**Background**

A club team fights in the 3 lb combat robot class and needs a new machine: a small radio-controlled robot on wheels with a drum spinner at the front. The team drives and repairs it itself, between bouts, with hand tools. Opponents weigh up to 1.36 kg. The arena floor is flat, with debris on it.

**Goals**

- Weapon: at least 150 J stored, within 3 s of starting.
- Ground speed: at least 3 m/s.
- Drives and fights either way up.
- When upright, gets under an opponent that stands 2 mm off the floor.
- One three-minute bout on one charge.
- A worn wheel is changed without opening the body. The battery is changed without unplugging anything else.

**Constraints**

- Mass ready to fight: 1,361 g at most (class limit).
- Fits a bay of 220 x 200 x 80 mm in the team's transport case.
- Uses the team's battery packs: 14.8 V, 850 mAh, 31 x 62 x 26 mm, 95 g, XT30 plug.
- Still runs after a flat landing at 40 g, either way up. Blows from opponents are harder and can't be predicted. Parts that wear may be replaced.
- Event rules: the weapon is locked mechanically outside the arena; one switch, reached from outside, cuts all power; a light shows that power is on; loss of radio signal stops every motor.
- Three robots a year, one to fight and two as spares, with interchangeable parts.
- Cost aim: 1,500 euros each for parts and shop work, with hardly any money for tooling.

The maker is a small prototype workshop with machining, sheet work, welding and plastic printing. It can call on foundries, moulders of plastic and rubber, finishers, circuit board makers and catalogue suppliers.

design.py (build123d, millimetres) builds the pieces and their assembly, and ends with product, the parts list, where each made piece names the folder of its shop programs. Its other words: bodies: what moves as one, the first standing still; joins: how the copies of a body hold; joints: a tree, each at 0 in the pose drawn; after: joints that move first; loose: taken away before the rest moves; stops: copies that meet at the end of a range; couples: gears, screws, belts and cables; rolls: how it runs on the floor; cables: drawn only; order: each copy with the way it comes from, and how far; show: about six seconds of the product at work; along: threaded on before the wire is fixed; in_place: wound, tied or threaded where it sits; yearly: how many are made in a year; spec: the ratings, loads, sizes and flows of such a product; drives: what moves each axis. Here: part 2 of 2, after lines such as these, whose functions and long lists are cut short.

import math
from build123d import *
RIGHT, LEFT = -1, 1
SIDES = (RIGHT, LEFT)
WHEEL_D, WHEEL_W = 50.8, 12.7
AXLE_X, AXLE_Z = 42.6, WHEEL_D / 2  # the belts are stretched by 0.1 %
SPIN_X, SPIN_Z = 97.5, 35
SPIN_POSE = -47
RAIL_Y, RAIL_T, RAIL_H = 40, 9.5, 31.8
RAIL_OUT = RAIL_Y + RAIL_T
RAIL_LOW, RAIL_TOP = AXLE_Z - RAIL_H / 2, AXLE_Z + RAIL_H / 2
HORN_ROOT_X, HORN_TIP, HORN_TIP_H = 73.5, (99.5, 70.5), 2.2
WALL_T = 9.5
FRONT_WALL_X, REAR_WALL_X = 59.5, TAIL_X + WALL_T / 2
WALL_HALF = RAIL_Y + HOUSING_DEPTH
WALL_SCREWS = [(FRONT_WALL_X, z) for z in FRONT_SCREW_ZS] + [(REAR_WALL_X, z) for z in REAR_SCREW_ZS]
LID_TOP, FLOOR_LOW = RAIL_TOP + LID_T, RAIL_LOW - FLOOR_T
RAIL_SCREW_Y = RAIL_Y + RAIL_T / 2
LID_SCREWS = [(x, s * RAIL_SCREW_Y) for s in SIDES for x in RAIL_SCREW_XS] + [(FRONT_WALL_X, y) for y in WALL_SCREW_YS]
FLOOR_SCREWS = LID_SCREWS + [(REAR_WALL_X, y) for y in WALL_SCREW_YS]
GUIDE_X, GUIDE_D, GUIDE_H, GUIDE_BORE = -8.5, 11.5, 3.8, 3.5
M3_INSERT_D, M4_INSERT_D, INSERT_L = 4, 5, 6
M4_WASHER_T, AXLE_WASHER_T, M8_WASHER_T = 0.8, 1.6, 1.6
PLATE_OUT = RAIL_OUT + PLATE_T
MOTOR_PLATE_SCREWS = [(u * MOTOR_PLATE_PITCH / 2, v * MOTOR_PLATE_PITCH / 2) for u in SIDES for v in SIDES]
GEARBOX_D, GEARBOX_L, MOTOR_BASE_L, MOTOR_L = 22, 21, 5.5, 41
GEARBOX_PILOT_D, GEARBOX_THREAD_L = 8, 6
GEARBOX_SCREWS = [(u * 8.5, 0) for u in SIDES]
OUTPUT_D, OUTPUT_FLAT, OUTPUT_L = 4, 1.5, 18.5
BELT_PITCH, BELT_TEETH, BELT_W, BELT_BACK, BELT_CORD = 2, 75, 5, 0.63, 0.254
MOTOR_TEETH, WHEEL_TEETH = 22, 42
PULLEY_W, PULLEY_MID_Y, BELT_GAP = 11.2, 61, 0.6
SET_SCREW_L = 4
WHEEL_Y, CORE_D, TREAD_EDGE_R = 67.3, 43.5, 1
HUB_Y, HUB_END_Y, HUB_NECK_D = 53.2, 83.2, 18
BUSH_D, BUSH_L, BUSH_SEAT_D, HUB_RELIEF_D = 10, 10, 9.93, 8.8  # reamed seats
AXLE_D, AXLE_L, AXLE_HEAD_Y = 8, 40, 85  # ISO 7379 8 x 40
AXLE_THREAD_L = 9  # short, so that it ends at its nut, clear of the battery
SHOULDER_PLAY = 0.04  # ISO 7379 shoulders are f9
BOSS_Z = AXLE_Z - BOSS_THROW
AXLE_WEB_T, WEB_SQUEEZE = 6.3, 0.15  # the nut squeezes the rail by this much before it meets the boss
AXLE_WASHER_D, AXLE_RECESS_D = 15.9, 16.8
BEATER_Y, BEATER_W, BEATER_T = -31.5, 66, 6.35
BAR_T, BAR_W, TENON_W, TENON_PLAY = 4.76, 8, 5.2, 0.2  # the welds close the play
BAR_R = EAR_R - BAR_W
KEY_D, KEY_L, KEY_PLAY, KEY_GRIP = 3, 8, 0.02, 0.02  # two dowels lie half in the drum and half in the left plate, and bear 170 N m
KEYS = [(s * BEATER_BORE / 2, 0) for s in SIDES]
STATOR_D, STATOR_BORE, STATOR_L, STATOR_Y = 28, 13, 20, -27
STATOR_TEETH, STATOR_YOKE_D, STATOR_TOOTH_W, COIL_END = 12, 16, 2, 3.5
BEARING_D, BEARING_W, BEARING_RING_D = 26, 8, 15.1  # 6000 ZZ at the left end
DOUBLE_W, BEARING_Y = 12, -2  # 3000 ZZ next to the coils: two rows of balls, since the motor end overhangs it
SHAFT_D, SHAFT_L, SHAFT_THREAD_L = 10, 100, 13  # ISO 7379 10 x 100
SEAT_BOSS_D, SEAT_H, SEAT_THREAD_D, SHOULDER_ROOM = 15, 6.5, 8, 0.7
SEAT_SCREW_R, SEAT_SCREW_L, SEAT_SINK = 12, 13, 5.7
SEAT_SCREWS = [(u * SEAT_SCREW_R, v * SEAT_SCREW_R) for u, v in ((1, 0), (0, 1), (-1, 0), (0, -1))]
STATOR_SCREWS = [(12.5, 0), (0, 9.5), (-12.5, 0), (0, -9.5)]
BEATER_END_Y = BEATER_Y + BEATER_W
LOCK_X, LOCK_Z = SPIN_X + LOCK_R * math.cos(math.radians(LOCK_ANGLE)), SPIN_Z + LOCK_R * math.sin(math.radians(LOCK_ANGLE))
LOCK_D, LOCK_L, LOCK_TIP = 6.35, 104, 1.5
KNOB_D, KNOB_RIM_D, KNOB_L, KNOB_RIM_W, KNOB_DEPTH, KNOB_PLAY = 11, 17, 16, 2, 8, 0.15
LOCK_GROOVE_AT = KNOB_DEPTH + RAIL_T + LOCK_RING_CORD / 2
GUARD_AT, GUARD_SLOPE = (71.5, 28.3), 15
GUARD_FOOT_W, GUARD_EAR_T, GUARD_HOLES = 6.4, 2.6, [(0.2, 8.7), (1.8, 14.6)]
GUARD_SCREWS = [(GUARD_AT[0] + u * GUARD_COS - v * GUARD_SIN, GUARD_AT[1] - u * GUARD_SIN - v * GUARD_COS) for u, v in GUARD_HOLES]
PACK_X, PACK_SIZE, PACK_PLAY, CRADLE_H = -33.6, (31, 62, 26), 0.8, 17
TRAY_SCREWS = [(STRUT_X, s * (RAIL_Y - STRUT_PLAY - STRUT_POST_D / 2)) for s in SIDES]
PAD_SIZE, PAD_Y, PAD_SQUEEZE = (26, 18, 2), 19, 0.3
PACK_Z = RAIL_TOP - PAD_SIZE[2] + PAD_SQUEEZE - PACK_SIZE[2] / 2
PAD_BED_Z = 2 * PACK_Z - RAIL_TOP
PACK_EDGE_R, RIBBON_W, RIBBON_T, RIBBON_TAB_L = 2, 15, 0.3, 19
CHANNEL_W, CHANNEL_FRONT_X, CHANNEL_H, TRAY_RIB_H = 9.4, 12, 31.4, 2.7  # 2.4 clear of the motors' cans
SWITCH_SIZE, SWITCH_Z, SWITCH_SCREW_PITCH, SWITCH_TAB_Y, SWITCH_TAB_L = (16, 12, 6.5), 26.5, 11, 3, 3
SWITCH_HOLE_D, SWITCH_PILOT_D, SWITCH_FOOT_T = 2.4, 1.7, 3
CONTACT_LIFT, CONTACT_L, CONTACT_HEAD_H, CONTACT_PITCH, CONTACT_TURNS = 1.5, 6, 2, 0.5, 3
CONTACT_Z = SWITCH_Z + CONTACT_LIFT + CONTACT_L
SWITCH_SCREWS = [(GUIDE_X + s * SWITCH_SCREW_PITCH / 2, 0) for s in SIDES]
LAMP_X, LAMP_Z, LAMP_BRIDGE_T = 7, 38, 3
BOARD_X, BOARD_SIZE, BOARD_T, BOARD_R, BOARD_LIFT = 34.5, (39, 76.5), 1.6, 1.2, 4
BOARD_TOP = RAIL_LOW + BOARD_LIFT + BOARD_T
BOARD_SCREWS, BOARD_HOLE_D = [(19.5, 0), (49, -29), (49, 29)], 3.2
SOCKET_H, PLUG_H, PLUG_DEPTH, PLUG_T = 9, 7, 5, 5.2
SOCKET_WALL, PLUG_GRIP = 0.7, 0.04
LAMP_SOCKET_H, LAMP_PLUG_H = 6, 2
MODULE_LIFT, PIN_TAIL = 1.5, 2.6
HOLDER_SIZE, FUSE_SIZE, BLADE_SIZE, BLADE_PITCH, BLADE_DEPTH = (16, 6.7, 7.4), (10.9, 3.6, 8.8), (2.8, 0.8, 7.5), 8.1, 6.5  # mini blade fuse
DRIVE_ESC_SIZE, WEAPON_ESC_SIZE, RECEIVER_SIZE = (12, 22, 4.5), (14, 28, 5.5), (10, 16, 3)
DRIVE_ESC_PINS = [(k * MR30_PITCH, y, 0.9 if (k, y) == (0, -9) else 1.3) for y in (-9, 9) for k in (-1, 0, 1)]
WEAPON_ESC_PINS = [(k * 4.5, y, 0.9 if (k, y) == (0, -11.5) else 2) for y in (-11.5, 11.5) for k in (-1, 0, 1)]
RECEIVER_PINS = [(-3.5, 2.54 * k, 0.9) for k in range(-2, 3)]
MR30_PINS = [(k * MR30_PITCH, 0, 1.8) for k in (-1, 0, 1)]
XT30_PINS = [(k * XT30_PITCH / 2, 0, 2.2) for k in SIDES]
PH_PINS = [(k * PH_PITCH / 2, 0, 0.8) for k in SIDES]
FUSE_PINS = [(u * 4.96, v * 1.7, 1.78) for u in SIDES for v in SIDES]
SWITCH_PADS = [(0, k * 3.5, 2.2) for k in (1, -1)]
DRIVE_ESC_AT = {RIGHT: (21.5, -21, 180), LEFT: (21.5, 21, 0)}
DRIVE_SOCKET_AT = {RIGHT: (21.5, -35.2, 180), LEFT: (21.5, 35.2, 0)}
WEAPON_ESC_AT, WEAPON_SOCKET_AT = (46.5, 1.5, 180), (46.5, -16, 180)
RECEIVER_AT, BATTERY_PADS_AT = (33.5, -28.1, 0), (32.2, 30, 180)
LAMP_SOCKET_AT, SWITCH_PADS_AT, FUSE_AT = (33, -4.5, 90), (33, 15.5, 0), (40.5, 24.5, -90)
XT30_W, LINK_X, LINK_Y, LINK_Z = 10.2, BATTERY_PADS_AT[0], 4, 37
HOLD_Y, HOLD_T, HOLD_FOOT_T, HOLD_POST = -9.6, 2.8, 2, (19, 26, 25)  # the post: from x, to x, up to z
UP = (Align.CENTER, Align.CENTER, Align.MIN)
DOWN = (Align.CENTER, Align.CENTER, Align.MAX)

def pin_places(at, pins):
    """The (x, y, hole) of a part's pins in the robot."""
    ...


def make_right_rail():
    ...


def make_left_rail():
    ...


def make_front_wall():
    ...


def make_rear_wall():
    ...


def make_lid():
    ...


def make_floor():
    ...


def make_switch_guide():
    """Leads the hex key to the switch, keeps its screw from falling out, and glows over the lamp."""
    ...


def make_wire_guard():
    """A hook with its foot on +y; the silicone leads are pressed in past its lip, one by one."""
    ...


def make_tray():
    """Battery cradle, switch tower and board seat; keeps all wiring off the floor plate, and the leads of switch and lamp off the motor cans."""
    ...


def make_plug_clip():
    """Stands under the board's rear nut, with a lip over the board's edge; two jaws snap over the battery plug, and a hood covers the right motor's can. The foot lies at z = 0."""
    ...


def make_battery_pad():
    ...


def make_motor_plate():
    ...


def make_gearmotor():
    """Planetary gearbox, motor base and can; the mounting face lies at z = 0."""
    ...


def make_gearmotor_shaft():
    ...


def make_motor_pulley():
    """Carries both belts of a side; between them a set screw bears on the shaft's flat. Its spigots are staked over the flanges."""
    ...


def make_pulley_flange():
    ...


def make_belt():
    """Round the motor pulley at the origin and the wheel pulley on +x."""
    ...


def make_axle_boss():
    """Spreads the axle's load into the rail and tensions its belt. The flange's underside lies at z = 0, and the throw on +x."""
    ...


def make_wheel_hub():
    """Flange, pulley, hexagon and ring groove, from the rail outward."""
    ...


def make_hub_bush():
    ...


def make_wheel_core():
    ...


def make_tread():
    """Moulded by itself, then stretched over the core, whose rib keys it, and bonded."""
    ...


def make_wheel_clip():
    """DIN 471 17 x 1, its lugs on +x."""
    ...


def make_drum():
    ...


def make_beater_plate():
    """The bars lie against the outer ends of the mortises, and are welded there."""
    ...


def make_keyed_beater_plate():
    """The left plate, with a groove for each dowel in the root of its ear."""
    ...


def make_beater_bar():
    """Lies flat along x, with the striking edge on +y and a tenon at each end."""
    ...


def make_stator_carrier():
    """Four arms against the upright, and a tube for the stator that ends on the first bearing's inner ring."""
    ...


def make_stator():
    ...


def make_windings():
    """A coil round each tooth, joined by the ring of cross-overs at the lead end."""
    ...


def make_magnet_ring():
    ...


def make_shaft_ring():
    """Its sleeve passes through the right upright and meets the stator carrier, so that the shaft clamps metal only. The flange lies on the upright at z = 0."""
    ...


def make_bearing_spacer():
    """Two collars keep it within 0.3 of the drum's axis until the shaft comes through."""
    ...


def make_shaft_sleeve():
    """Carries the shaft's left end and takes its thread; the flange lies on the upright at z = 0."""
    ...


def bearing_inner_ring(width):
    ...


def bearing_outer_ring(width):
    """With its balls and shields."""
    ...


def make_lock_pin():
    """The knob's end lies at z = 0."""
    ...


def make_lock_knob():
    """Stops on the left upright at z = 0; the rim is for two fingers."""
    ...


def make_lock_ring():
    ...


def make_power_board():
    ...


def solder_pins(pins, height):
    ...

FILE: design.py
def module(size, pins):
    """A sleeved board on solder pins."""
    with BuildPart() as unit:
        with Locations((0, 0, MODULE_LIFT)):
            Box(*size, align=UP)
        fillet(unit.edges().filter_by(Axis.Y), 1)
        add(solder_pins(pins, MODULE_LIFT + 1))
    return unit.part


def keyed_section(width, thickness):
    """Two corners are cut off, so that the plug goes in one way only."""
    with BuildSketch() as section:
        Rectangle(width, thickness)
        chamfer(section.vertices().group_by(Axis.X)[-1], thickness / 4)
    return section.sketch


def socket(width, pins, height=SOCKET_H):
    with BuildPart() as shell:
        extrude(keyed_section(width, PLUG_T), amount=height)
        extrude(keyed_section(width - 2 * SOCKET_WALL, PLUG_T - 2 * SOCKET_WALL).moved(Pos(Z=height)), amount=-PLUG_DEPTH, mode=Mode.SUBTRACT)
        add(solder_pins(pins, 0.5))
    return shell.part


def plug(width, height=PLUG_H):
    with BuildPart() as shell:
        extrude(keyed_section(width, PLUG_T), amount=height)
        extrude(keyed_section(width - 2 * SOCKET_WALL + PLUG_GRIP, PLUG_T - 2 * SOCKET_WALL + PLUG_GRIP), amount=0.2 - PLUG_DEPTH)
    return shell.part


def make_fuse_holder():
    blade_w, blade_t, _ = BLADE_SIZE
    with BuildPart() as holder:
        Box(*HOLDER_SIZE, align=UP)
        with Locations(*[(s * BLADE_PITCH / 2, 0, HOLDER_SIZE[2]) for s in SIDES]):
            Box(blade_w - PLUG_GRIP, blade_t - PLUG_GRIP, BLADE_DEPTH, align=DOWN, mode=Mode.SUBTRACT)
        add(solder_pins(FUSE_PINS, 0.5))
    return holder.part


def make_fuse():
    """The tips of its blades lie at z = 0."""
    with BuildPart() as fuse:
        with GridLocations(BLADE_PITCH, 1, 2, 1):
            Box(*BLADE_SIZE, align=UP)
        with Locations((0, 0, BLADE_SIZE[2])):
            Box(*FUSE_SIZE, align=UP)
    return fuse.part


def make_battery():
    with BuildPart() as pack:
        Box(*PACK_SIZE)
        fillet(pack.edges(), PACK_EDGE_R)
    return pack.part


def make_battery_ribbon():
    """Taped round the middle of the pack; its free end lies on top, to lift it by."""
    length, _, height = PACK_SIZE
    with BuildPart() as ribbon:
        with BuildSketch(Plane.XZ):
            RectangleRounded(length + 2 * RIBBON_T, height + 2 * RIBBON_T, PACK_EDGE_R + RIBBON_T)
            with Locations((RIBBON_TAB_L - length / 2, height / 2)):
                Rectangle(RIBBON_TAB_L, RIBBON_T, rotation=-3, align=(Align.MAX, Align.MIN))
            RectangleRounded(length, height, PACK_EDGE_R, mode=Mode.SUBTRACT)
        extrude(amount=RIBBON_W / 2, both=True)
    return ribbon.part


def make_switch():
    """An M3 screw is run down on to the lower contact to close it."""
    length, width, height = SWITCH_SIZE
    with BuildPart() as switch:
        Box(length, width, height, align=UP)
        with Locations(*[(length / 2, s * SWITCH_TAB_Y, height / 2) for s in SIDES]):
            Box(2 * SWITCH_TAB_L, 3, 0.8)
        with Locations((0, 0, height)):
            Hole(1.5, height - CONTACT_LIFT)
            with GridLocations(SWITCH_SCREW_PITCH, 1, 2, 1):
                CounterBoreHole(SWITCH_HOLE_D / 2, 2.3, height - SWITCH_FOOT_T)
    return switch.part


def make_lamp():
    with BuildPart() as lamp:
        Cylinder(1.5, 5.2, align=UP)
        fillet(lamp.edges().sort_by(Axis.Z)[-1], 1.4)
        Cylinder(1.9, 1, align=UP)
        with GridLocations(2.5, 1, 2, 1):
            Box(0.5, 0.5, 4, align=DOWN)
    return lamp.part


# ---------------------------------------------------------------- Standard parts


def ring(outside, bore, length, edge=0):
    with BuildPart() as part:
        Cylinder(outside / 2, length, align=UP)
        if edge:
            chamfer(part.edges().filter_by(GeomType.CIRCLE), edge)
        Hole(bore / 2)
    return part.part


def hex_key(across, top, depth):
    with BuildPart() as key:
        with BuildSketch(Plane.XY.offset(top)):
            RegularPolygon(across / 2, 6, major_radius=False, rotation=30)
        extrude(amount=-depth)
    return key.part


def shank(d, length):
    with BuildPart() as rod:
        Cylinder(d / 2, length, align=DOWN)
        chamfer(rod.edges().sort_by(Axis.Z)[0], 0.12 * d)
    return rod.part


def cap_screw(d, length, head_d, head_h, key, shoulder_d=0, shoulder_l=0):
    with BuildPart() as screw:
        Cylinder(head_d / 2, head_h, align=UP)
        chamfer(screw.edges().sort_by(Axis.Z)[-1], head_h / 10)
        add(shank(d, shoulder_l + length))
        if shoulder_l:
            Cylinder((shoulder_d - SHOULDER_PLAY) / 2, shoulder_l, align=DOWN)
        add(hex_key(key, head_h, 0.55 * head_h), mode=Mode.SUBTRACT)
    return screw.part


def countersunk_m3(length):
    with BuildPart() as screw:
        Cone(1.5, 3.36, 1.86, align=DOWN)
        add(shank(3, length))
        add(hex_key(2, 0, 1.3), mode=Mode.SUBTRACT)
    return screw.part


def button_m3(length):
    with BuildPart() as screw:
        Cylinder(2.85, 1.65, align=UP)
        fillet(screw.edges().sort_by(Axis.Z)[-1], 1.4)
        add(shank(3, length))
        add(hex_key(2, 1.65, 1.1), mode=Mode.SUBTRACT)
    return screw.part


def set_screw_m3(length):
    with BuildPart() as screw:
        add(shank(3, length))
        add(hex_key(1.5, 0, 1.2), mode=Mode.SUBTRACT)
    return screw.part


def tapping_screw(d, length):
    """Pan head with a hexalobular recess."""
    head_r, head_h = 0.95 * d, 0.83 * d
    with BuildPart() as screw:
        Cylinder(head_r, head_h, align=UP)
        fillet(screw.edges().sort_by(Axis.Z)[-1], 0.5 * head_h)
        Cylinder(d / 2, length - 0.8 * d, align=DOWN)
        with Locations((0, 0, -length)):
            Cone(0.1 * d, d / 2, 0.8 * d, align=UP)
        with BuildSketch(Plane.XY.offset(head_h)):
            Circle(0.45 * d)
            with PolarLocations(0.5 * d, 6):
                Circle(0.17 * d, mode=Mode.SUBTRACT)
        extrude(amount=-head_h / 2, mode=Mode.SUBTRACT)
    return screw.part


def sunk_tapping_screw(length):
    """ISO 7050 ST2.9 with a flat end."""
    with BuildPart() as screw:
        Cone(1.45, 2.75, 1.3, align=DOWN)
        add(shank(2.9, length))
        Box(2.8, 0.6, 1.2, align=DOWN, mode=Mode.SUBTRACT)
        Box(0.6, 2.8, 1.2, align=DOWN, mode=Mode.SUBTRACT)
    return screw.part


def nut(d, across, height, collar=0):
    with BuildPart() as part:
        with BuildSketch():
            RegularPolygon(across / 2, 6, major_radius=False)
        extrude(amount=height)
        if collar:
            Cylinder(0.47 * across, height + collar, align=UP)
            fillet(part.edges().sort_by(Axis.Z)[-1], 0.4 * collar)
        Hole(d / 2)
    return part.part


def insert(d, outside, length=INSERT_L):
    with BuildPart() as part:
        Cylinder(outside / 2, length, align=DOWN)
        Hole(d / 2)
    return part.part


def dowel(d, length):
    with BuildPart() as pin:
        Cylinder(d / 2, length, align=UP)
        chamfer(pin.edges().filter_by(GeomType.CIRCLE), d / 10)
    return pin.part


# ---------------------------------------------------------------- Places


def outward(side, x, y, z, turn=0):
    """At y from the middle plane, with the piece's z pointing away from it; turn lifts its x from forward."""
    return Pos(x, side * y, z) * Rot(-90 * side, 0, 0) * Rot(Z=-side * turn)


def inward(side, x, y, z, turn=0):
    return outward(side, x, y, z, turn) * Rot(X=180)


def on_spinner(y, turn=0):
    """On the spinner's axis, with the piece's z pointing left."""
    return outward(LEFT, SPIN_X, y, SPIN_Z, turn)


def on_board(at, lift=0):
    return Pos(at[0], at[1], BOARD_TOP + lift) * Rot(Z=at[2])


FLIP = Rot(X=180)
CORNERS = [(s, x) for s in SIDES for x in (AXLE_X, -AXLE_X)]
CORNER_NAMES = ["right front", "right rear", "left front", "left rear"]
HUB_TURN = 180 / WHEEL_TEETH
FLAT_TURN = 90
BELT_OFFSET = (BELT_GAP + BELT_W) / 2
SOCKETS_AT = [WEAPON_SOCKET_AT, DRIVE_SOCKET_AT[RIGHT], DRIVE_SOCKET_AT[LEFT]]

if __name__ == "__main__":
    motor_plate, gearmotor, gearmotor_shaft = make_motor_plate(), make_gearmotor(), make_gearmotor_shaft()
    motor_pulley, pulley_flange, belt = make_motor_pulley(), make_pulley_flange(), make_belt()
    axle_boss, wheel_hub, hub_bush = make_axle_boss(), make_wheel_hub(), make_hub_bush()
    wheel_core, tread, wheel_clip = make_wheel_core(), make_tread(), make_wheel_clip()
    beater_key, beater_bar, sleeve_screw = dowel(KEY_D, KEY_L), make_beater_bar(), sunk_tapping_screw(SEAT_SCREW_L)
    battery_pad, tray_insert = make_battery_pad(), insert(3, M3_INSERT_D, BOARD_LIFT)
    axle = cap_screw(6, AXLE_THREAD_L, 13, 5.5, 4, AXLE_D, AXLE_L)
    spinner_shaft = cap_screw(8, SHAFT_THREAD_L, 16, 7, 5, SHAFT_D, SHAFT_L)
    frame_screw, board_screw, set_screw = cap_screw(4, 16, 7, 2.8, 2.5), button_m3(14), set_screw_m3(SET_SCREW_L)
    gearbox_screw, plate_screw, stator_screw = (countersunk_m3(length) for length in (8, 12, 20))
    skin_screw, small_screw, switch_screw = (tapping_screw(d, 9.5) for d in (3.5, 2.9, 2.2))
    m4_washer, axle_washer, m8_washer = ring(9, 4.3, M4_WASHER_T), ring(AXLE_WASHER_D, 7.1, AXLE_WASHER_T), ring(16, 8.4, M8_WASHER_T)
    board_nut, axle_nut = nut(3, 5.5, 2.4, 1.6), nut(6, 10, 5.2)
    m3_insert, m4_insert = insert(3, M3_INSERT_D), insert(4, M4_INSERT_D)
    drive_controller, motor_socket, motor_plug = module(DRIVE_ESC_SIZE, DRIVE_ESC_PINS), socket(12, MR30_PINS), plug(12)
    pulley_places = [outward(s, 0, PULLEY_MID_Y, AXLE_Z, FLAT_TURN) for s in SIDES]
    lock_place, link_place = inward(LEFT, LOCK_X, RAIL_OUT + KNOB_DEPTH, LOCK_Z), Pos(LINK_X, LINK_Y, LINK_Z) * Rot(X=90)

    assembly = Compound(children=[
        Pos(Y=-RAIL_Y) * Rot(X=90) * make_right_rail(),  # Right rail-1
        Pos(Y=RAIL_Y) * Rot(X=90) * make_left_rail(),  # Left rail-1
        Pos(FRONT_WALL_X, 0, AXLE_Z) * make_front_wall(),  # Front wall-1
        Pos(REAR_WALL_X, 0, AXLE_Z) * make_rear_wall(),  # Rear wall-1
        *[outward(s, x, WALL_HALF, z) * m4_insert for s in SIDES for x, z in WALL_SCREWS],  # Wall insert
        *[outward(s, x, RAIL_OUT, z) * m4_washer for s in SIDES for x, z in WALL_SCREWS],  # Frame washer
        *[outward(s, x, RAIL_OUT + M4_WASHER_T, z) * frame_screw for s in SIDES for x, z in WALL_SCREWS],  # Frame screw
        Pos(Z=RAIL_TOP) * make_lid(),  # Lid-1
        *[Pos(x, y, LID_TOP) * skin_screw for x, y in LID_SCREWS],  # Lid screw
        Pos(GUIDE_X, 0, LID_TOP) * make_switch_guide(),  # Switch guide-1
        Pos(Z=FLOOR_LOW) * make_floor(),  # Floor-1
        *[Pos(x, y, FLOOR_LOW) * FLIP * skin_screw for x, y in FLOOR_SCREWS],  # Floor screw
        *[outward(s, 0, RAIL_OUT, AXLE_Z) * motor_plate for s in SIDES],  # Motor plate
        *[inward(s, x, RAIL_Y, AXLE_Z + z) * m3_insert for s in SIDES for x, z in MOTOR_PLATE_SCREWS],  # Rail insert
        *[outward(s, x, PLATE_OUT - 0.04, AXLE_Z + z) * plate_screw for s in SIDES for x, z in MOTOR_PLATE_SCREWS],  # Plate screw
        *[outward(s, 0, RAIL_OUT, AXLE_Z) * gearmotor for s in SIDES],  # Gearmotor
        *[outward(s, 0, RAIL_OUT, AXLE_Z, FLAT_TURN) * gearmotor_shaft for s in SIDES],  # Gearmotor shaft
        *[outward(s, x, PLATE_OUT - 0.04, AXLE_Z + z) * gearbox_screw for s in SIDES for x, z in GEARBOX_SCREWS],  # Gearbox screw
        *[place * motor_pulley for place in pulley_places],  # Motor pulley
        *[place * Rot(X=turn) * Pos(Z=PULLEY_W / 2) * pulley_flange for place in pulley_places for turn in (180, 0)],  # Pulley flange
        *[place * Pos(X=OUTPUT_FLAT + SET_SCREW_L) * Rot(Y=90) * set_screw for place in pulley_places],  # Set screw
        *[outward(s, 0, PULLEY_MID_Y - math.copysign(BELT_OFFSET, x), AXLE_Z, 0 if x > 0 else 180) * belt for s, x in CORNERS],  # Belt
        *[outward(s, x, RAIL_OUT, BOSS_Z, 90) * axle_boss for s, x in CORNERS],  # Axle boss
        *[outward(s, x, AXLE_HEAD_Y, AXLE_Z) * axle for s, x in CORNERS],  # Axle
        *[inward(s, x, AXLE_HEAD_Y, AXLE_Z) * m8_washer for s, x in CORNERS],  # Thrust washer
        *[inward(s, x, RAIL_OUT - AXLE_WEB_T, AXLE_Z) * axle_washer for s, x in CORNERS],  # Axle washer
        *[inward(s, x, RAIL_OUT - AXLE_WEB_T - AXLE_WASHER_T, AXLE_Z, 30) * axle_nut for s, x in CORNERS],  # Axle nut
        *[outward(s, x, HUB_Y, AXLE_Z, HUB_TURN) * wheel_hub for s, x in CORNERS],  # Wheel hub
        *[outward(s, x, y, AXLE_Z) * hub_bush for s, x in CORNERS for y in (HUB_Y, HUB_END_Y - BUSH_L)],  # Hub bush
        *[outward(s, x, WHEEL_Y, AXLE_Z, HUB_TURN) * wheel_core for s, x in CORNERS],  # Wheel core
        *[outward(s, x, WHEEL_Y, AXLE_Z) * tread for s, x in CORNERS],  # Tread
        *[outward(s, x, WHEEL_Y + WHEEL_W + 0.1, AXLE_Z, 28 if x > 0 else -80) * wheel_clip for s, x in CORNERS],  # Wheel clip
        on_spinner(BEATER_Y, SPIN_POSE) * make_drum(),  # Drum-1
        on_spinner(BEATER_Y, SPIN_POSE) * make_beater_plate(),  # Beater plate-1
        on_spinner(BEATER_END_Y - BEATER_T, SPIN_POSE) * make_keyed_beater_plate(),  # Keyed beater plate-1
        *[on_spinner(BEATER_END_Y - KEY_L, SPIN_POSE) * Pos(x, y) * beater_key for x, y in KEYS],  # Beater key
        *[on_spinner(BEATER_Y + BEATER_W / 2, SPIN_POSE + turn) * Plane((BAR_R, -BAR_T / 2, 0), x_dir=(0, 0, 1), z_dir=(0, 1, 0)).location * beater_bar for turn in (0, 180)],  # Beater bar
        on_spinner(BEATER_Y) * make_magnet_ring(),  # Magnet ring-1
        on_spinner(BEARING_Y) * bearing_outer_ring(DOUBLE_W),  # Double bearing outer-1
        on_spinner(BEARING_Y) * bearing_inner_ring(DOUBLE_W),  # Double bearing inner-1
        on_spinner(BEATER_END_Y - BEARING_W) * bearing_outer_ring(BEARING_W),  # Bearing outer-1
        on_spinner(BEATER_END_Y - BEARING_W) * bearing_inner_ring(BEARING_W),  # Bearing inner-1
        on_spinner(BEARING_Y + DOUBLE_W) * make_bearing_spacer(),  # Bearing spacer-1
        on_spinner(RAIL_OUT) * make_shaft_sleeve(),  # Shaft sleeve-1
        on_spinner(-RAIL_Y) * make_stator_carrier(),  # Stator carrier-1
        on_spinner(STATOR_Y) * make_stator(),  # Stator-1
        on_spinner(STATOR_Y) * make_windings(),  # Windings-1
        outward(RIGHT, SPIN_X, RAIL_OUT, SPIN_Z) * make_shaft_ring(),  # Shaft ring-1
        *[outward(RIGHT, SPIN_X + x, PLATE_OUT - 0.04, SPIN_Z + z) * stator_screw for x, z in STATOR_SCREWS],  # Stator screw
        *[outward(LEFT, SPIN_X + x, PLATE_OUT - 0.1, SPIN_Z + z) * sleeve_screw for x, z in SEAT_SCREWS],  # Sleeve screw
        outward(RIGHT, SPIN_X, PLATE_OUT, SPIN_Z) * spinner_shaft,  # Spinner shaft-1
        on_spinner(RAIL_OUT + SEAT_H) * nut(8, 13, 4),  # Shaft nut-1
        lock_place * make_lock_pin(),  # Lock pin-1
        lock_place * Pos(Z=LOCK_GROOVE_AT) * make_lock_ring(),  # Lock ring-1
        outward(LEFT, LOCK_X, RAIL_OUT, LOCK_Z) * make_lock_knob(),  # Lock knob-1
        inward(RIGHT, GUARD_AT[0], RAIL_Y, GUARD_AT[1], -GUARD_SLOPE) * make_wire_guard(),  # Wire guard-1
        *[inward(RIGHT, x, RAIL_Y - GUARD_EAR_T, z) * small_screw for x, z in GUARD_SCREWS],  # Guard screw
        Pos(Z=RAIL_LOW) * make_tray(),  # Tray-1
        *[Pos(x, y, RAIL_LOW + BOARD_LIFT) * tray_insert for x, y in BOARD_SCREWS],  # Tray insert
        *[Pos(x, y, FLOOR_LOW) * FLIP * small_screw for x, y in TRAY_SCREWS],  # Tray screw
        Pos(Z=RAIL_LOW + BOARD_LIFT) * make_power_board(),  # Power board-1
        *[Pos(x, y, FLOOR_LOW) * FLIP * board_screw for x, y in BOARD_SCREWS],  # Board screw
        Pos(Z=BOARD_TOP) * make_plug_clip(),  # Plug clip-1
        *[Pos(x, y, BOARD_TOP + lift) * board_nut for (x, y), lift in zip(BOARD_SCREWS, (HOLD_FOOT_T, 0, 0))],  # Board nut
        on_board(WEAPON_ESC_AT) * module(WEAPON_ESC_SIZE, WEAPON_ESC_PINS),  # Weapon controller-1
        *[on_board(DRIVE_ESC_AT[s]) * drive_controller for s in SIDES],  # Drive controller
        on_board(RECEIVER_AT) * module(RECEIVER_SIZE, RECEIVER_PINS),  # Receiver-1
        *[on_board(at) * motor_socket for at in SOCKETS_AT],  # Motor socket
        *[on_board(at, SOCKET_H) * motor_plug for at in SOCKETS_AT],  # Motor plug
        link_place * socket(XT30_W, XT30_PINS),  # Battery socket-1
        link_place * Pos(Z=SOCKET_H) * plug(XT30_W),  # Battery plug-1
        on_board(LAMP_SOCKET_AT) * socket(6, PH_PINS, LAMP_SOCKET_H),  # Lamp socket-1
        on_board(LAMP_SOCKET_AT, LAMP_SOCKET_H) * plug(6, LAMP_PLUG_H),  # Lamp plug-1
        on_board(FUSE_AT) * make_fuse_holder(),  # Fuse holder-1
        on_board(FUSE_AT, HOLDER_SIZE[2] - BLADE_DEPTH) * make_fuse(),  # Fuse-1
        Pos(GUIDE_X, 0, SWITCH_Z) * make_switch(),  # Power switch-1
        Pos(GUIDE_X, 0, CONTACT_Z) * cap_screw(3, CONTACT_L, 5.5, CONTACT_HEAD_H, 2.5),  # Switch contact screw-1
        *[Pos(x, y, SWITCH_Z + SWITCH_FOOT_T) * switch_screw for x, y in SWITCH_SCREWS],  # Switch screw
        Pos(LAMP_X + 1, 0, LAMP_Z) * Rot(Y=-90) * Rot(Z=90) * make_lamp(),  # Lamp-1
        Pos(PACK_X, 0, PACK_Z) * make_battery(),  # Battery-1
        Pos(PACK_X, 0, PACK_Z) * make_battery_ribbon(),  # Battery ribbon-1
        *[Pos(PACK_X, s * PAD_Y, z) * battery_pad for z in (PAD_BED_Z, RAIL_TOP - PAD_SIZE[2]) for s in SIDES],  # Battery pad
    ])


# ---------------------------------------------------------------- Product


def made(folder, material, finish, **more):
    return {"folder": folder, "material": material, "finish": finish, **more}


def bought(name, finish, **more):
    return {"bought": name, "finish": finish, **more}


def thread(male, d, pitch, start, end, x=0, y=0):
    return {"male": male, "d": d, "pitch": pitch, "from": [x, y, start], "to": [x, y, end]}


def copies(name, *numbers):
    return [f"{name}-{n}" for n in numbers]


def first(name, count):
    return copies(name, *range(1, count + 1))


def put(names, way, travel=30):
    return {"put": [names] if isinstance(names, str) else names, "from": way, "travel": travel}

def group(name, base, *steps):
    return {"group": name, "steps": [{"put": [base] if isinstance(base, str) else base}, *steps]}


ABOVE, BELOW, AHEAD = [0, 0, 1], [0, 0, -1], [1, 0, 0]
FROM_LEFT, FROM_RIGHT = [0, 1, 0], [0, -1, 0]


def drive_steps(side):
    """Gearmotor, pulley, hubs, belts and wheels of one side."""
    n, out, inside = (side + 3) // 2, [0, side, 0], [0, -side, 0]
    pair = (2 * n - 1, 2 * n)
    steps = [
        group(f"pulley {n}", f"Motor pulley-{n}", put(f"Pulley flange-{pair[0]}", inside, 10), put(f"Pulley flange-{pair[1]}", out, 10)),
        group(
            f"drive {n}", [f"Gearmotor-{n}", f"Gearmotor shaft-{n}"],
            put(f"Motor plate-{n}", out), put(copies("Gearbox screw", *pair), out),
            put(f"@pulley {n}", out), put(f"Set screw-{n}", ABOVE, 15),
        ),
        put(f"@drive {n}", out, 60),
        put(copies("Plate screw", *range(4 * n - 3, 4 * n + 1)), out),
        put(copies("Axle boss", *pair), out),
    ]
    for k in pair:
        steps += [
            group(f"hub {k}", f"Wheel hub-{k}", put(f"Hub bush-{2 * k - 1}", inside, 15), put(f"Hub bush-{2 * k}", out, 15)),
            put(f"@hub {k}", out), put(f"Thrust washer-{k}", out), put(f"Axle-{k}", out, 60),
            put(f"Axle washer-{k}", inside, 12), put(f"Axle nut-{k}", inside, 12),
        ]
    # Each endless belt is looped over the motor pulley and walked on to the open end of its hub; then its boss is turned to tension it
    steps += [{"put": [f"Belt-{k}"], "in_place": "threaded"} for k in pair]
    for k in pair:
        steps += [group(f"wheel {k}", f"Wheel core-{k}", put(f"Tread-{k}", out, 15)), put(f"@wheel {k}", out), put(f"Wheel clip-{k}", out, 15)]
    return steps


def lead(d, finish, *corners):
    """A wire from corner to corner, bent to a little over three diameters' radius."""
    points = [Vector(c) for c in corners]
    ways = [(b - a).normalized() for a, b in zip(points, points[1:])]
    through = [(points[0], ways[0])]
    for corner, before, after in zip(points[1:], ways, ways[1:]):
        setback = 3.1 * d * math.tan(math.radians(before.get_angle(after)) / 2)
        through += [(corner - before * setback, before), (corner + after * setback, after)]
    through.append((points[-1], ways[-1]))
    return {"d": d, "finish": finish, "through": [["frame", [round(v, 2) for v in p], [round(v, 3) for v in w]] for p, w in through]}


# Wiring
PLUG_TOP = BOARD_TOP + SOCKET_H + PLUG_H
PHASES = ("black rubber", "red rubber", "yellow rubber")
POLES = ("red rubber", "black rubber")
COIL_LEADS = [(-8, -5.8), (-7.5, -8.4), (-6, -11)]
WEAPON_RUN_Y, WEAPON_RISE_X = 1.7 - RAIL_Y, 78
WEAPON_CORNER_ZS = (39.6, 41.5, 44)  # each lead's last bend ends above its plug, and stays under the lid
DRIVE_RUN_Z, BATTERY_RUN_Z, BATTERY_LEAD_Z, BATTERY_LEAD_YS = 36.4, 39.4, 36, (-29.5, -26.5)
DRIVE_RISE_Y, LAMP_RUN_Z = 24, 26.5


def weapon_leads():
    for finish, (u, v), corner_z, (x, y, _) in zip(PHASES, COIL_LEADS, WEAPON_CORNER_ZS, sorted(pin_places(WEAPON_SOCKET_AT, MR30_PINS))):
        risen = SPIN_Z + v + (WEAPON_RISE_X - x) * math.tan(math.radians(GUARD_SLOPE))
        yield lead(2.4, finish, (SPIN_X + u, STATOR_Y - COIL_END + 0.8, SPIN_Z + v), (SPIN_X + u, WEAPON_RUN_Y, SPIN_Z + v), (WEAPON_RISE_X, WEAPON_RUN_Y, SPIN_Z + v), (x, WEAPON_RUN_Y, risen), (x, y, corner_z), (x, y, PLUG_TOP))


def drive_leads(side):
    """They leave the motor's base in line with the rail's lead way, and are long enough for the plug to pass the rail ahead of the can."""
    for k, (finish, (x, y, _)) in enumerate(zip(PHASES, sorted(pin_places(DRIVE_SOCKET_AT[side], MR30_PINS)))):
        base_y = side * (RAIL_OUT - GEARBOX_L - MOTOR_BASE_L + 1.1 + 1.6 * k)
        yield lead(1.5, finish, (GEARBOX_D / 2, base_y, AXLE_Z), (x, base_y, AXLE_Z), (x, side * DRIVE_RISE_Y, DRIVE_RUN_Z), (x, y, DRIVE_RUN_Z), (x, y, PLUG_TOP))


def battery_leads():
    """From the pack to its plug, and from the socket to the board."""
    face = PACK_X + PACK_SIZE[0] / 2
    for finish, start_y, (x, y, _) in zip(POLES, BATTERY_LEAD_YS, pin_places(BATTERY_PADS_AT, XT30_PINS)):
        yield lead(2.6, finish, (face, start_y, BATTERY_LEAD_Z), (face + 3, start_y, BATTERY_LEAD_Z), (face + 12, start_y, BATTERY_RUN_Z), (x, start_y, BATTERY_RUN_Z), (x, LINK_Y - SOCKET_H - PLUG_H, LINK_Z))
        yield lead(2.6, finish, (x, LINK_Y + PIN_TAIL, LINK_Z), (x, y, LINK_Z), (x, y, BOARD_TOP))


def switch_leads():
    tab_x, z = GUIDE_X + SWITCH_SIZE[0] / 2 + SWITCH_TAB_L, SWITCH_Z + SWITCH_SIZE[2] / 2
    for side, (x, y, _) in zip((LEFT, RIGHT), pin_places(SWITCH_PADS_AT, SWITCH_PADS)):
        yield lead(2.6, POLES[0], (tab_x, side * SWITCH_TAB_Y, z), (CHANNEL_FRONT_X + 5, side * SWITCH_TAB_Y, z), (x, y, z), (x, y, BOARD_TOP))


def lamp_leads():
    for finish, side, (x, y, _) in zip(POLES, SIDES, pin_places(LAMP_SOCKET_AT, PH_PINS)):
        yield lead(1, finish, (LAMP_X + 5, side * 1.25, LAMP_Z), (LAMP_X + 9, side * 1.25, LAMP_Z), (LAMP_X + 9, side * 1.25, LAMP_RUN_Z), (x, y, LAMP_RUN_Z), (x, y, BOARD_TOP + LAMP_SOCKET_H + LAMP_PLUG_H))


def aerial():
    x, y, _ = RECEIVER_AT
    wall_x, z = FRONT_WALL_X - WALL_T / 2 - 0.6, AXLE_Z + 1
    return lead(1, "grey plastic", (x + 2, y + 5, BOARD_TOP + MODULE_LIFT + RECEIVER_SIZE[2]), (x + 2, y + 5, z), (wall_x, y + 5, z), (wall_x, y + 36, z))


GEARMOTOR = "brushless gear motor 22 mm, 14:1, 2300 rpm/V, 14.8 V 3 A, 6 A peak"
STATOR = "outrunner stator 28 x 20, 12 slots, wound for 1300 rpm/V, 14.8 V 15 A, 25 A peak"
SWITCH = "screw power switch 40 A"
DOUBLE_BEARING = "double-row ball bearing 3000 ZZ, 10 x 26 x 12"
BLACK, BRIGHT = "blackened steel", "steel"
BEATER_PLATES = ["Beater plate-1", "Keyed beater plate-1"]

product = {
    "name": "Beetleweight drum spinner",
    "yearly": 3,  # one to fight with and two spares
    "pieces": {
        "Right rail": made("right_rail", "HDPE", "#1b1c1e plastic"),
        "Left rail": made("left_rail", "HDPE", "#1b1c1e plastic"),
        "Front wall": made("front_wall", "PA12", "#1b1c1e plastic"),
        "Rear wall": made("rear_wall", "PA12", "#1b1c1e plastic"),
        "Lid": made("lid", "aluminium 7075-T6", "#2c2f2e anodised aluminium"),
        "Floor": made("floor", "aluminium 7075-T6", "#2c2f2e anodised aluminium"),
        "Switch guide": made("switch_guide", "PETG", "#1a2488 plastic"),
        "Wire guard": made("wire_guard", "PA12", "#1b1c1e plastic"),
        "Tray": made("tray", "PA12", "dark grey plastic"),
        "Plug clip": made("plug_clip", "PA12", "dark grey plastic"),
        "Battery pad": made("battery_pad", "foam", "dark grey foam"),
        "Motor plate": made("motor_plate", "aluminium 6061-T6", "aluminium"),
        "Motor pulley": made("motor_pulley", "aluminium 6061-T6", "#9c1f24 anodised aluminium", set=True),
        "Pulley flange": made("pulley_flange", "aluminium 6061-T6", "aluminium"),
        "Axle boss": made("axle_boss", "aluminium 6061-T6", "aluminium"),
        "Wheel hub": made("wheel_hub", "PA12", "#18191b plastic"),
        "Wheel core": made("wheel_core", "PETG", "#262c6c plastic"),
        "Tread": made("tread", "rubber", "#c4bdae rubber"),
        "Drum": made("drum", "aluminium 7075-T6", "polished aluminium"),
        "Beater plate": made("beater_plate", "wear steel 450 HB", "#7d7973 steel"),
        "Keyed beater plate": made("keyed_beater_plate", "wear steel 450 HB", "#7d7973 steel"),
        "Beater bar": made("beater_bar", "wear steel 450 HB", "#7d7973 steel"),
        "Stator carrier": made("stator_carrier", "aluminium 7075-T6", "#202226 anodised aluminium"),
        "Shaft ring": made("shaft_ring", "aluminium 7075-T6", "aluminium"),
        "Bearing spacer": made("bearing_spacer", "aluminium 7075-T6", "aluminium"),
        "Shaft sleeve": made("shaft_sleeve", "aluminium 7075-T6", "aluminium"),
        "Lock pin": made("lock_pin", "aluminium 7075-T6", "aluminium"),
        "Lock knob": made("lock_knob", "PETG", "#c0281e plastic"),
        "Power board": made("power_board", "FR4", "green"),
        "Gearmotor": bought(GEARMOTOR, BRIGHT, material="steel", grams=62, threads=[thread(False, 3, 0.5, 0, -GEARBOX_THREAD_L, x, y) for x, y in GEARBOX_SCREWS]),
        "Gearmotor shaft": bought(GEARMOTOR, BRIGHT, material="steel", grams=3),
        "Belt": bought("timing belt 150-2GT-5", "black rubber", material="rubber", grams=1),
        "Hub bush": bought("sintered bronze bush 8 x 10 x 10", "bronze", material="sintered bronze", grams=2),
        "Wheel clip": bought("retaining ring DIN 471 17 x 1", "#958a62 zinc steel", material="spring steel", flexible=True),
        "Axle": bought("shoulder screw 8 x 40, ISO 7379 with a short thread M6 x 9", "dark grey steel", material="steel", threads=[thread(True, 6, 1, -AXLE_L, -AXLE_L - AXLE_THREAD_L)]),
        "Spinner shaft": bought("shoulder screw ISO 7379 10 x 100 M8", "dark grey steel", material="steel", threads=[thread(True, 8, 1.25, -SHAFT_L, -SHAFT_L - SHAFT_THREAD_L)]),
        "Stator": bought(STATOR, "dark grey steel", material="steel", grams=40),
        "Windings": bought(STATOR, "copper", material="copper", grams=32),
        "Magnet ring": bought("outrunner rotor ring 35 x 28 with 14 magnets", BLACK, inside="nickel", material="steel", grams=48),
        "Double bearing outer": bought(DOUBLE_BEARING, BRIGHT, material="steel", grams=20),
        "Double bearing inner": bought(DOUBLE_BEARING, BRIGHT, material="steel", grams=8),
        "Beater key": {"bought": "ISO2338 3x8"},
        "Lock ring": {"bought": "ORING 4x1.5"},
        "Bearing outer": {"bought": "BEARING 6000"},
        "Bearing inner": {"bought": "BEARING 6000"},
        "Battery": bought("LiPo battery 4S 14.8 V 850 mAh 75C", "#c9a227 plastic", grams=95),
        "Battery ribbon": bought("polyester ribbon 15 x 0.3", "red fabric", material="fabric"),
        "Weapon controller": bought("reversing brushless speed controller 35 A 4S, with current sensor (limit set to 25 A), brake and low-voltage cut-off", "red plastic", grams=6),
        "Drive controller": bought("reversing brushless speed controller 20 A 4S, with current sensor (limit set to 6 A), brake and low-voltage cut-off", "blue plastic", grams=4),
        "Receiver": bought("radio receiver 2.4 GHz, 3 channels, 5 V 60 mA, with failsafe", "black plastic", grams=1.5),
        "Motor socket": bought("MR30 socket 30 A peak", "yellow plastic", grams=1.2),
        "Motor plug": bought("MR30 plug 30 A peak", "yellow plastic", grams=1.2),
        "Battery socket": bought("XT30 socket 40 A peak", "yellow plastic", grams=1),
        "Battery plug": bought("XT30 plug 40 A peak", "yellow plastic", grams=1),
        "Lamp socket": bought("JST PH socket, 2 pins", "white plastic", grams=0.2),
        "Lamp plug": bought("JST PH plug, 2 pins", "white plastic", grams=0.1),
        "Fuse holder": bought("mini blade fuse holder 30 A for boards, Keystone 3568", "black plastic", grams=1.5),
        "Fuse": bought("mini blade fuse 30 A 32 V", "green plastic", grams=0.6),
        "Power switch": bought(SWITCH, "white plastic", grams=2, threads=[thread(False, 3, CONTACT_PITCH, SWITCH_SIZE[2], CONTACT_LIFT)]),
        "Switch contact screw": bought(SWITCH, "brass", material="brass", grams=0.6, threads=[thread(True, 3, CONTACT_PITCH, 0, -CONTACT_L)]),
        "Lamp": bought("LED 3", "clear"),
        "Wall insert": {"bought": "INSERT M4x6"},
        "Rail insert": {"bought": "INSERT M3x6"},
        "Tray insert": {"bought": "INSERT M3x4"},
        "Frame screw": bought("low head cap screw DIN 7984 M4 x 16", BLACK, material="steel", threads=[thread(True, 4, 0.7, 0, -16)]),
        "Frame washer": bought("ISO7089 M4", BLACK),
        "Lid screw": bought("TAPPING 3.5x9.5", BLACK),
        "Floor screw": bought("TAPPING 3.5x9.5", BLACK),
        "Guard screw": bought("TAPPING 2.9x9.5", BLACK),
        "Tray screw": bought("TAPPING 2.9x9.5", BLACK),
        "Switch screw": bought("TAPPING 2.2x9.5", BLACK),
        "Gearbox screw": bought("ISO10642 M3x8", BLACK),
        "Plate screw": bought("ISO10642 M3x12", BLACK),
        "Sleeve screw": bought("countersunk tapping screw ISO 7050 ST2.9 x 13", BLACK, material="steel", threads=[thread(True, 2.9, -1.1, -1.3, -SEAT_SCREW_L)]),
        "Stator screw": bought("ISO10642 M3x20", BLACK),
        "Board screw": bought("ISO7380 M3x14", BLACK),
        "Set screw": bought("ISO4026 M3x4", BLACK),
        "Thrust washer": bought("ISO7089 M8", "dark grey steel"),
        "Axle washer": bought("flat washer 1/4 SAE, 7.1 x 15.9 x 1.6", "zinc steel", material="steel"),
        "Axle nut": {"bought": "ISO4032 M6"},
        "Board nut": {"bought": "ISO10511 M3"},
        "Shaft nut": bought("ISO4035 M8", BLACK),  # jams the shaft in the sleeve's thread
    },
    "bodies": {
        "frame": ["Right rail-1"],
        "switch screw": ["Switch contact screw-1"],
        "lock": ["Lock pin-1", "Lock knob-1", "Lock ring-1"],
        "spinner": ["Drum-1", "Magnet ring-1", *BEATER_PLATES, *first("Beater bar", 2), *first("Beater key", 2), "Double bearing outer-1", "Bearing outer-1"],
        **{f"{name} output": [f"Gearmotor shaft-{n}", f"Motor pulley-{n}", f"Set screw-{n}", *copies("Pulley flange", 2 * n - 1, 2 * n)] for n, name in enumerate(("right", "left"), 1)},
        **{f"{name} wheel": [f"Wheel hub-{k}", f"Wheel core-{k}", f"Tread-{k}", f"Wheel clip-{k}", *copies("Hub bush", 2 * k - 1, 2 * k)] for k, name in enumerate(CORNER_NAMES, 1)},
    },
    "joins": [
        # Each tenon is TIG welded at its end with austenitic filler, which this thin plate takes without preheat, and dressed flush.
        # The closed frame then holds the drum's collars between its plates, and the dowels turn it.
        *[[bar, plate, "weld"] for bar in first("Beater bar", 2) for plate in BEATER_PLATES],
        *[[name, "Drum-1", "press"] for name in [*BEATER_PLATES, *first("Beater key", 2)]],
        *[[name, "Drum-1", "glue"] for name in ("Double bearing outer-1", "Bearing outer-1", "Magnet ring-1")],
        ["Stator-1", "Stator carrier-1", "glue"],
        ["Shaft sleeve-1", "Left rail-1", "press"],
        ["Shaft ring-1", "Right rail-1", "press"],
        ["Lock knob-1", "Lock pin-1", "glue"],
        *[[f"Axle boss-{k}", "Right rail-1" if k < 3 else "Left rail-1", "press"] for k in range(1, 5)],
        # The inserts are knurled and melted in
        *[[f"Rail insert-{k}", "Right rail-1" if k < 5 else "Left rail-1", "press"] for k in range(1, 9)],
        *[[f"Wall insert-{k}", "Front wall-1" if k in (1, 4) else "Rear wall-1", "press"] for k in range(1, 7)],
        *[[name, "Tray-1", "press"] for name in first("Tray insert", 3)],
        *[[f"Hub bush-{k}", f"Wheel hub-{(k + 1) // 2}", "press"] for k in range(1, 9)],
        *[[f"Motor pulley-{(k + 1) // 2}", f"Pulley flange-{k}", "stake"] for k in range(1, 5)],
        *[[f"Tread-{k}", f"Wheel core-{k}", "glue"] for k in range(1, 5)],  # rubber-toughened tyre glue, run in from both edges
        *[[f"Wheel clip-{k}", f"Wheel hub-{k}", "snap"] for k in range(1, 5)],  # opened with pliers
        ["Switch guide-1", "Lid-1", "glue"],
        ["Lamp-1", "Tray-1", "glue"],
        *[[f"Battery pad-{k}", "Tray-1" if k < 3 else "Lid-1", "glue"] for k in range(1, 5)],
        ["Battery ribbon-1", "Battery-1", "glue"],
        ["Battery plug-1", "Plug clip-1", "snap"],
        *[[name, "Power board-1", "solder"] for name in ["Weapon controller-1", "Receiver-1", "Lamp socket-1", "Fuse holder-1", *first("Drive controller", 2), *first("Motor socket", 3)]],
        # Plugs and fuse hold by their sprung contacts and pull out by hand
        *[[f"Motor plug-{k}", f"Motor socket-{k}", "press"] for k in range(1, 4)],
        ["Battery plug-1", "Battery socket-1", "press"],
        ["Lamp plug-1", "Lamp socket-1", "press"],
        ["Fuse-1", "Fuse holder-1", "press"],
    ],
    "joints": [
        {"name": "spinner", "type": "hinge", "on": "frame", "moves": "spinner", "at": [SPIN_X, 0, SPIN_Z], "axis": [0, -1, 0], "after": {"weapon lock": LOCK_L}},
        *[{"name": f"{name} drive", "type": "hinge", "on": "frame", "moves": f"{name} output", "at": [0, s * RAIL_OUT, AXLE_Z], "axis": [0, 1, 0]} for s, name in zip(SIDES, ("right", "left"))],
        *[{"name": f"{name} wheel", "type": "hinge", "on": "frame", "moves": f"{name} wheel", "at": [x, s * WHEEL_Y, AXLE_Z], "axis": [0, 1, 0]} for (s, x), name in zip(CORNERS, CORNER_NAMES)],
        {"name": "weapon lock", "type": "slide", "on": "frame", "moves": "lock", "at": [LOCK_X, RAIL_OUT, LOCK_Z], "axis": [0, 1, 0], "range": [0, LOCK_L], "loose": True},
        {"name": "power off", "type": "screw", "on": "frame", "moves": "switch screw", "at": [GUIDE_X, 0, CONTACT_Z], "axis": [0, 0, 1], "pitch": CONTACT_PITCH, "range": [0, 360 * CONTACT_TURNS]},
    ],
    "stops": [
        {"joint": "power off", "at": 0, "between": ["Switch contact screw-1", "Power switch-1"]},
        {"joint": "power off", "at": 360 * CONTACT_TURNS, "between": ["Switch contact screw-1", "Switch guide-1"]},
    ],
    "couples": [{"follows": f"{name} wheel", "drive": f"{name.split()[0]} drive", "between": [f"Wheel hub-{k}", f"Motor pulley-{(k + 1) // 2}"], "belt": f"Belt-{k}"} for k, name in enumerate(CORNER_NAMES, 1)],
    # Drive: 2300 rpm/V x 14.8 V / 14 = 2,430 rpm, by 22:42 to 3.4 m/s; 4.2 mN m/A x 14 x 0.8 at 3 A and 6 A.
    # The wheels slip at 2.6 A a side, which limits the load on belts and gears.
    "drives": [
        {"joint": "spinner", "by": ["Stator-1", "Magnet ring-1"], "rated": 0.11, "peak": 0.18, "speed": 115000},
        *[{"joint": f"{name} drive", "by": [f"Gearmotor-{n}", f"Gearmotor shaft-{n}"], "rated": 0.14, "peak": 0.28, "speed": 14500} for n, name in enumerate(("right", "left"), 1)],
    ],
    # All four wheels drive, and the robot steers by running its sides at different speeds
    "rolls": {"along": [1, 0, 0], "wheels": [[f"{name} wheel", f"Tread-{k}"] for k, name in enumerate(CORNER_NAMES, 1)], "driven_by": "right rear wheel"},
    # 14.8 V, 12 A on average, 37 A for the seconds of a spin-up: battery, 16 AWG leads, flying XT30 with sleeved joints, 30 A fuse on the power board,
    # 16 AWG loop through the screw switch, which cuts everything. The controllers cut off at low voltage; the battery is charged outside.
    #   Weapon controller (35 A; it senses its current and limits it to 25 A): MR30 and three 18 AWG leads along the right upright to the stator.
    #   Two drive controllers (20 A, likewise limited to 6 A): MR30 and three 22 AWG leads to each gearmotor.
    # 5 V, 0.1 A from the board's regulator: receiver, and lamp by a JST PH lead. Three tracks take the receiver's pulses to the controllers.
    # The motors are sensorless and brake through their controllers; the receiver's failsafe stops all three.
    # Board and switch are changed as one spare unit, from above: five plugs, three nuts and two screws.
    # The last cable is the receiver's aerial, whose end is free.
    "cables": [*battery_leads(), *switch_leads(), *weapon_leads(), *drive_leads(RIGHT), *drive_leads(LEFT), *lamp_leads(), aerial()],
    "order": [
        {"put": ["Right rail-1"]},
        put(first("Rail insert", 4), FROM_LEFT, 10),
        put("Wire guard-1", FROM_LEFT, 10),
        put(first("Guard screw", 2), FROM_LEFT, 15),
        group("front wall", "Front wall-1", put("Wall insert-1", FROM_RIGHT, 10), put("Wall insert-4", FROM_LEFT, 10)),
        group("rear wall", "Rear wall-1", put(copies("Wall insert", 2, 3), FROM_RIGHT, 10), put(copies("Wall insert", 5, 6), FROM_LEFT, 10)),
        put("@front wall", FROM_LEFT),
        put("@rear wall", FROM_LEFT),
        put(first("Frame washer", 3), FROM_RIGHT),
        put(first("Frame screw", 3), FROM_RIGHT),
        group(
            "left rail", "Left rail-1",
            put(copies("Rail insert", 5, 6, 7, 8), FROM_RIGHT, 10), put("Shaft sleeve-1", FROM_LEFT), put(first("Sleeve screw", 4), FROM_LEFT),
        ),
        put("@left rail", FROM_LEFT),
        put(copies("Frame washer", 4, 5, 6), FROM_LEFT),
        put(copies("Frame screw", 4, 5, 6), FROM_LEFT),
        *drive_steps(RIGHT),
        *drive_steps(LEFT),
        group("stator", "Stator carrier-1", put(["Stator-1", "Windings-1"], FROM_LEFT, 40)),
        group(
            "spinner", "Drum-1",
            put(first("Beater key", 2), FROM_LEFT, 15), put("Keyed beater plate-1", FROM_LEFT, 15), put(first("Beater bar", 2), FROM_RIGHT, 15),
            put("Beater plate-1", FROM_RIGHT, 15),  # the tenons are welded now, in short runs on a chilled plug, while the drum is empty
            put(["Double bearing outer-1", "Double bearing inner-1"], FROM_RIGHT, 45), put("Bearing spacer-1", FROM_LEFT, 35), put(["Bearing outer-1", "Bearing inner-1"], FROM_LEFT, 15),
            put("Magnet ring-1", FROM_RIGHT, 35),  # the rotor is balanced now, to 0.8 g mm, by grinding the heavy side of each plate's rim
            put("@stator", FROM_RIGHT, 40),
        ),
        put("@spinner", AHEAD, 70),
        put("Shaft ring-1", FROM_RIGHT),
        put(first("Stator screw", 4), FROM_RIGHT),
        put("Spinner shaft-1", FROM_RIGHT, 120),
        put("Shaft nut-1", FROM_LEFT),
        group("weapon lock", "Lock pin-1", put("Lock ring-1", FROM_LEFT, 25), put("Lock knob-1", FROM_LEFT, 15)),
        put("@weapon lock", FROM_LEFT, LOCK_L),  # before the battery
        group(
            "board", "Power board-1",
            put(["Weapon controller-1", "Receiver-1", *first("Drive controller", 2)], ABOVE, 10), put(["Lamp socket-1", "Fuse holder-1", *first("Motor socket", 3)], ABOVE, 15),
        ),
        group("tray", "Tray-1", put(first("Tray insert", 3), ABOVE, 10)),
        group(
            "floor", "Floor-1",
            put("@tray", ABOVE), put([*first("Board screw", 3), *first("Tray screw", 2)], BELOW, 20),
            put("@board", ABOVE, 40), put("Lamp-1", AHEAD, 10), put("Lamp plug-1", ABOVE), put(copies("Board nut", 2, 3), ABOVE),
            put(["Power switch-1", "Switch contact screw-1"], ABOVE), put(first("Switch screw", 2), ABOVE), put(first("Battery pad", 2), ABOVE),
        ),
        put("@floor", BELOW, 45),
        put(first("Floor screw", len(FLOOR_SCREWS)), BELOW, 15),
        put("Plug clip-1", ABOVE),  # its hood goes over the motor, so it comes off again before the floor does
        put("Board nut-1", ABOVE),
        put(first("Motor plug", 3), ABOVE),
        put("Fuse-1", ABOVE),
        group("battery", "Battery-1", {"put": ["Battery ribbon-1"], "in_place": "wound"}),
        put("@battery", ABOVE, 40),
        group("battery link", "Battery socket-1", put("Battery plug-1", FROM_RIGHT, 10)),
        put("@battery link", ABOVE, 15),
        group("lid", "Lid-1", put("Switch guide-1", ABOVE, 10), put(copies("Battery pad", 3, 4), BELOW, 10)),
        put("@lid", ABOVE, 40),
        put(first("Lid screw", len(LID_SCREWS)), ABOVE, 15),
    ],
    "show": [
        {"move": {"weapon lock": LOCK_L}, "seconds": 0.8},
        {"move": {"spinner": 540}, "seconds": 1.2},
        {"move": {"spinner": 2160, "right drive": 720, "left drive": 720}, "seconds": 2, "steady": True},
        {"move": {"spinner": 2700}, "seconds": 0.7, "steady": True},
        {"move": {"spinner": 4320, "right drive": 0, "left drive": 0}, "seconds": 2, "steady": True},
    ],
    # The mass is an estimate, just under the 3 lb limit. One charge lasts one bout of three minutes.
    # The loads are the motors' peak torques and a landing at 40 g, of which the horns take half when it is upside down; an opponent's blows are greater and unknown
    "spec": {
        "size": [199, 181, 70.5], "grams": 1340, "volts": 14.8, "run_hours": 0.05,
        "loads": [
            {"joint": "spinner", "newton_metres": 0.18},
            *[{"joint": f"{name} drive", "newton_metres": 0.28} for name in ("right", "left")],
            *[{"on": name, "newtons": 260, "way": BELOW, "at": [35, s * RAIL_SCREW_Y, RAIL_TOP]} for s, name in zip(SIDES, ("Right rail-1", "Left rail-1"))],
            *[{"on": name, "newtons": 140, "way": BELOW, "at": [HORN_TIP[0] - 1, s * RAIL_SCREW_Y, HORN_TIP[1]]} for s, name in zip(SIDES, ("Right rail-1", "Left rail-1"))],
        ],
    },
}
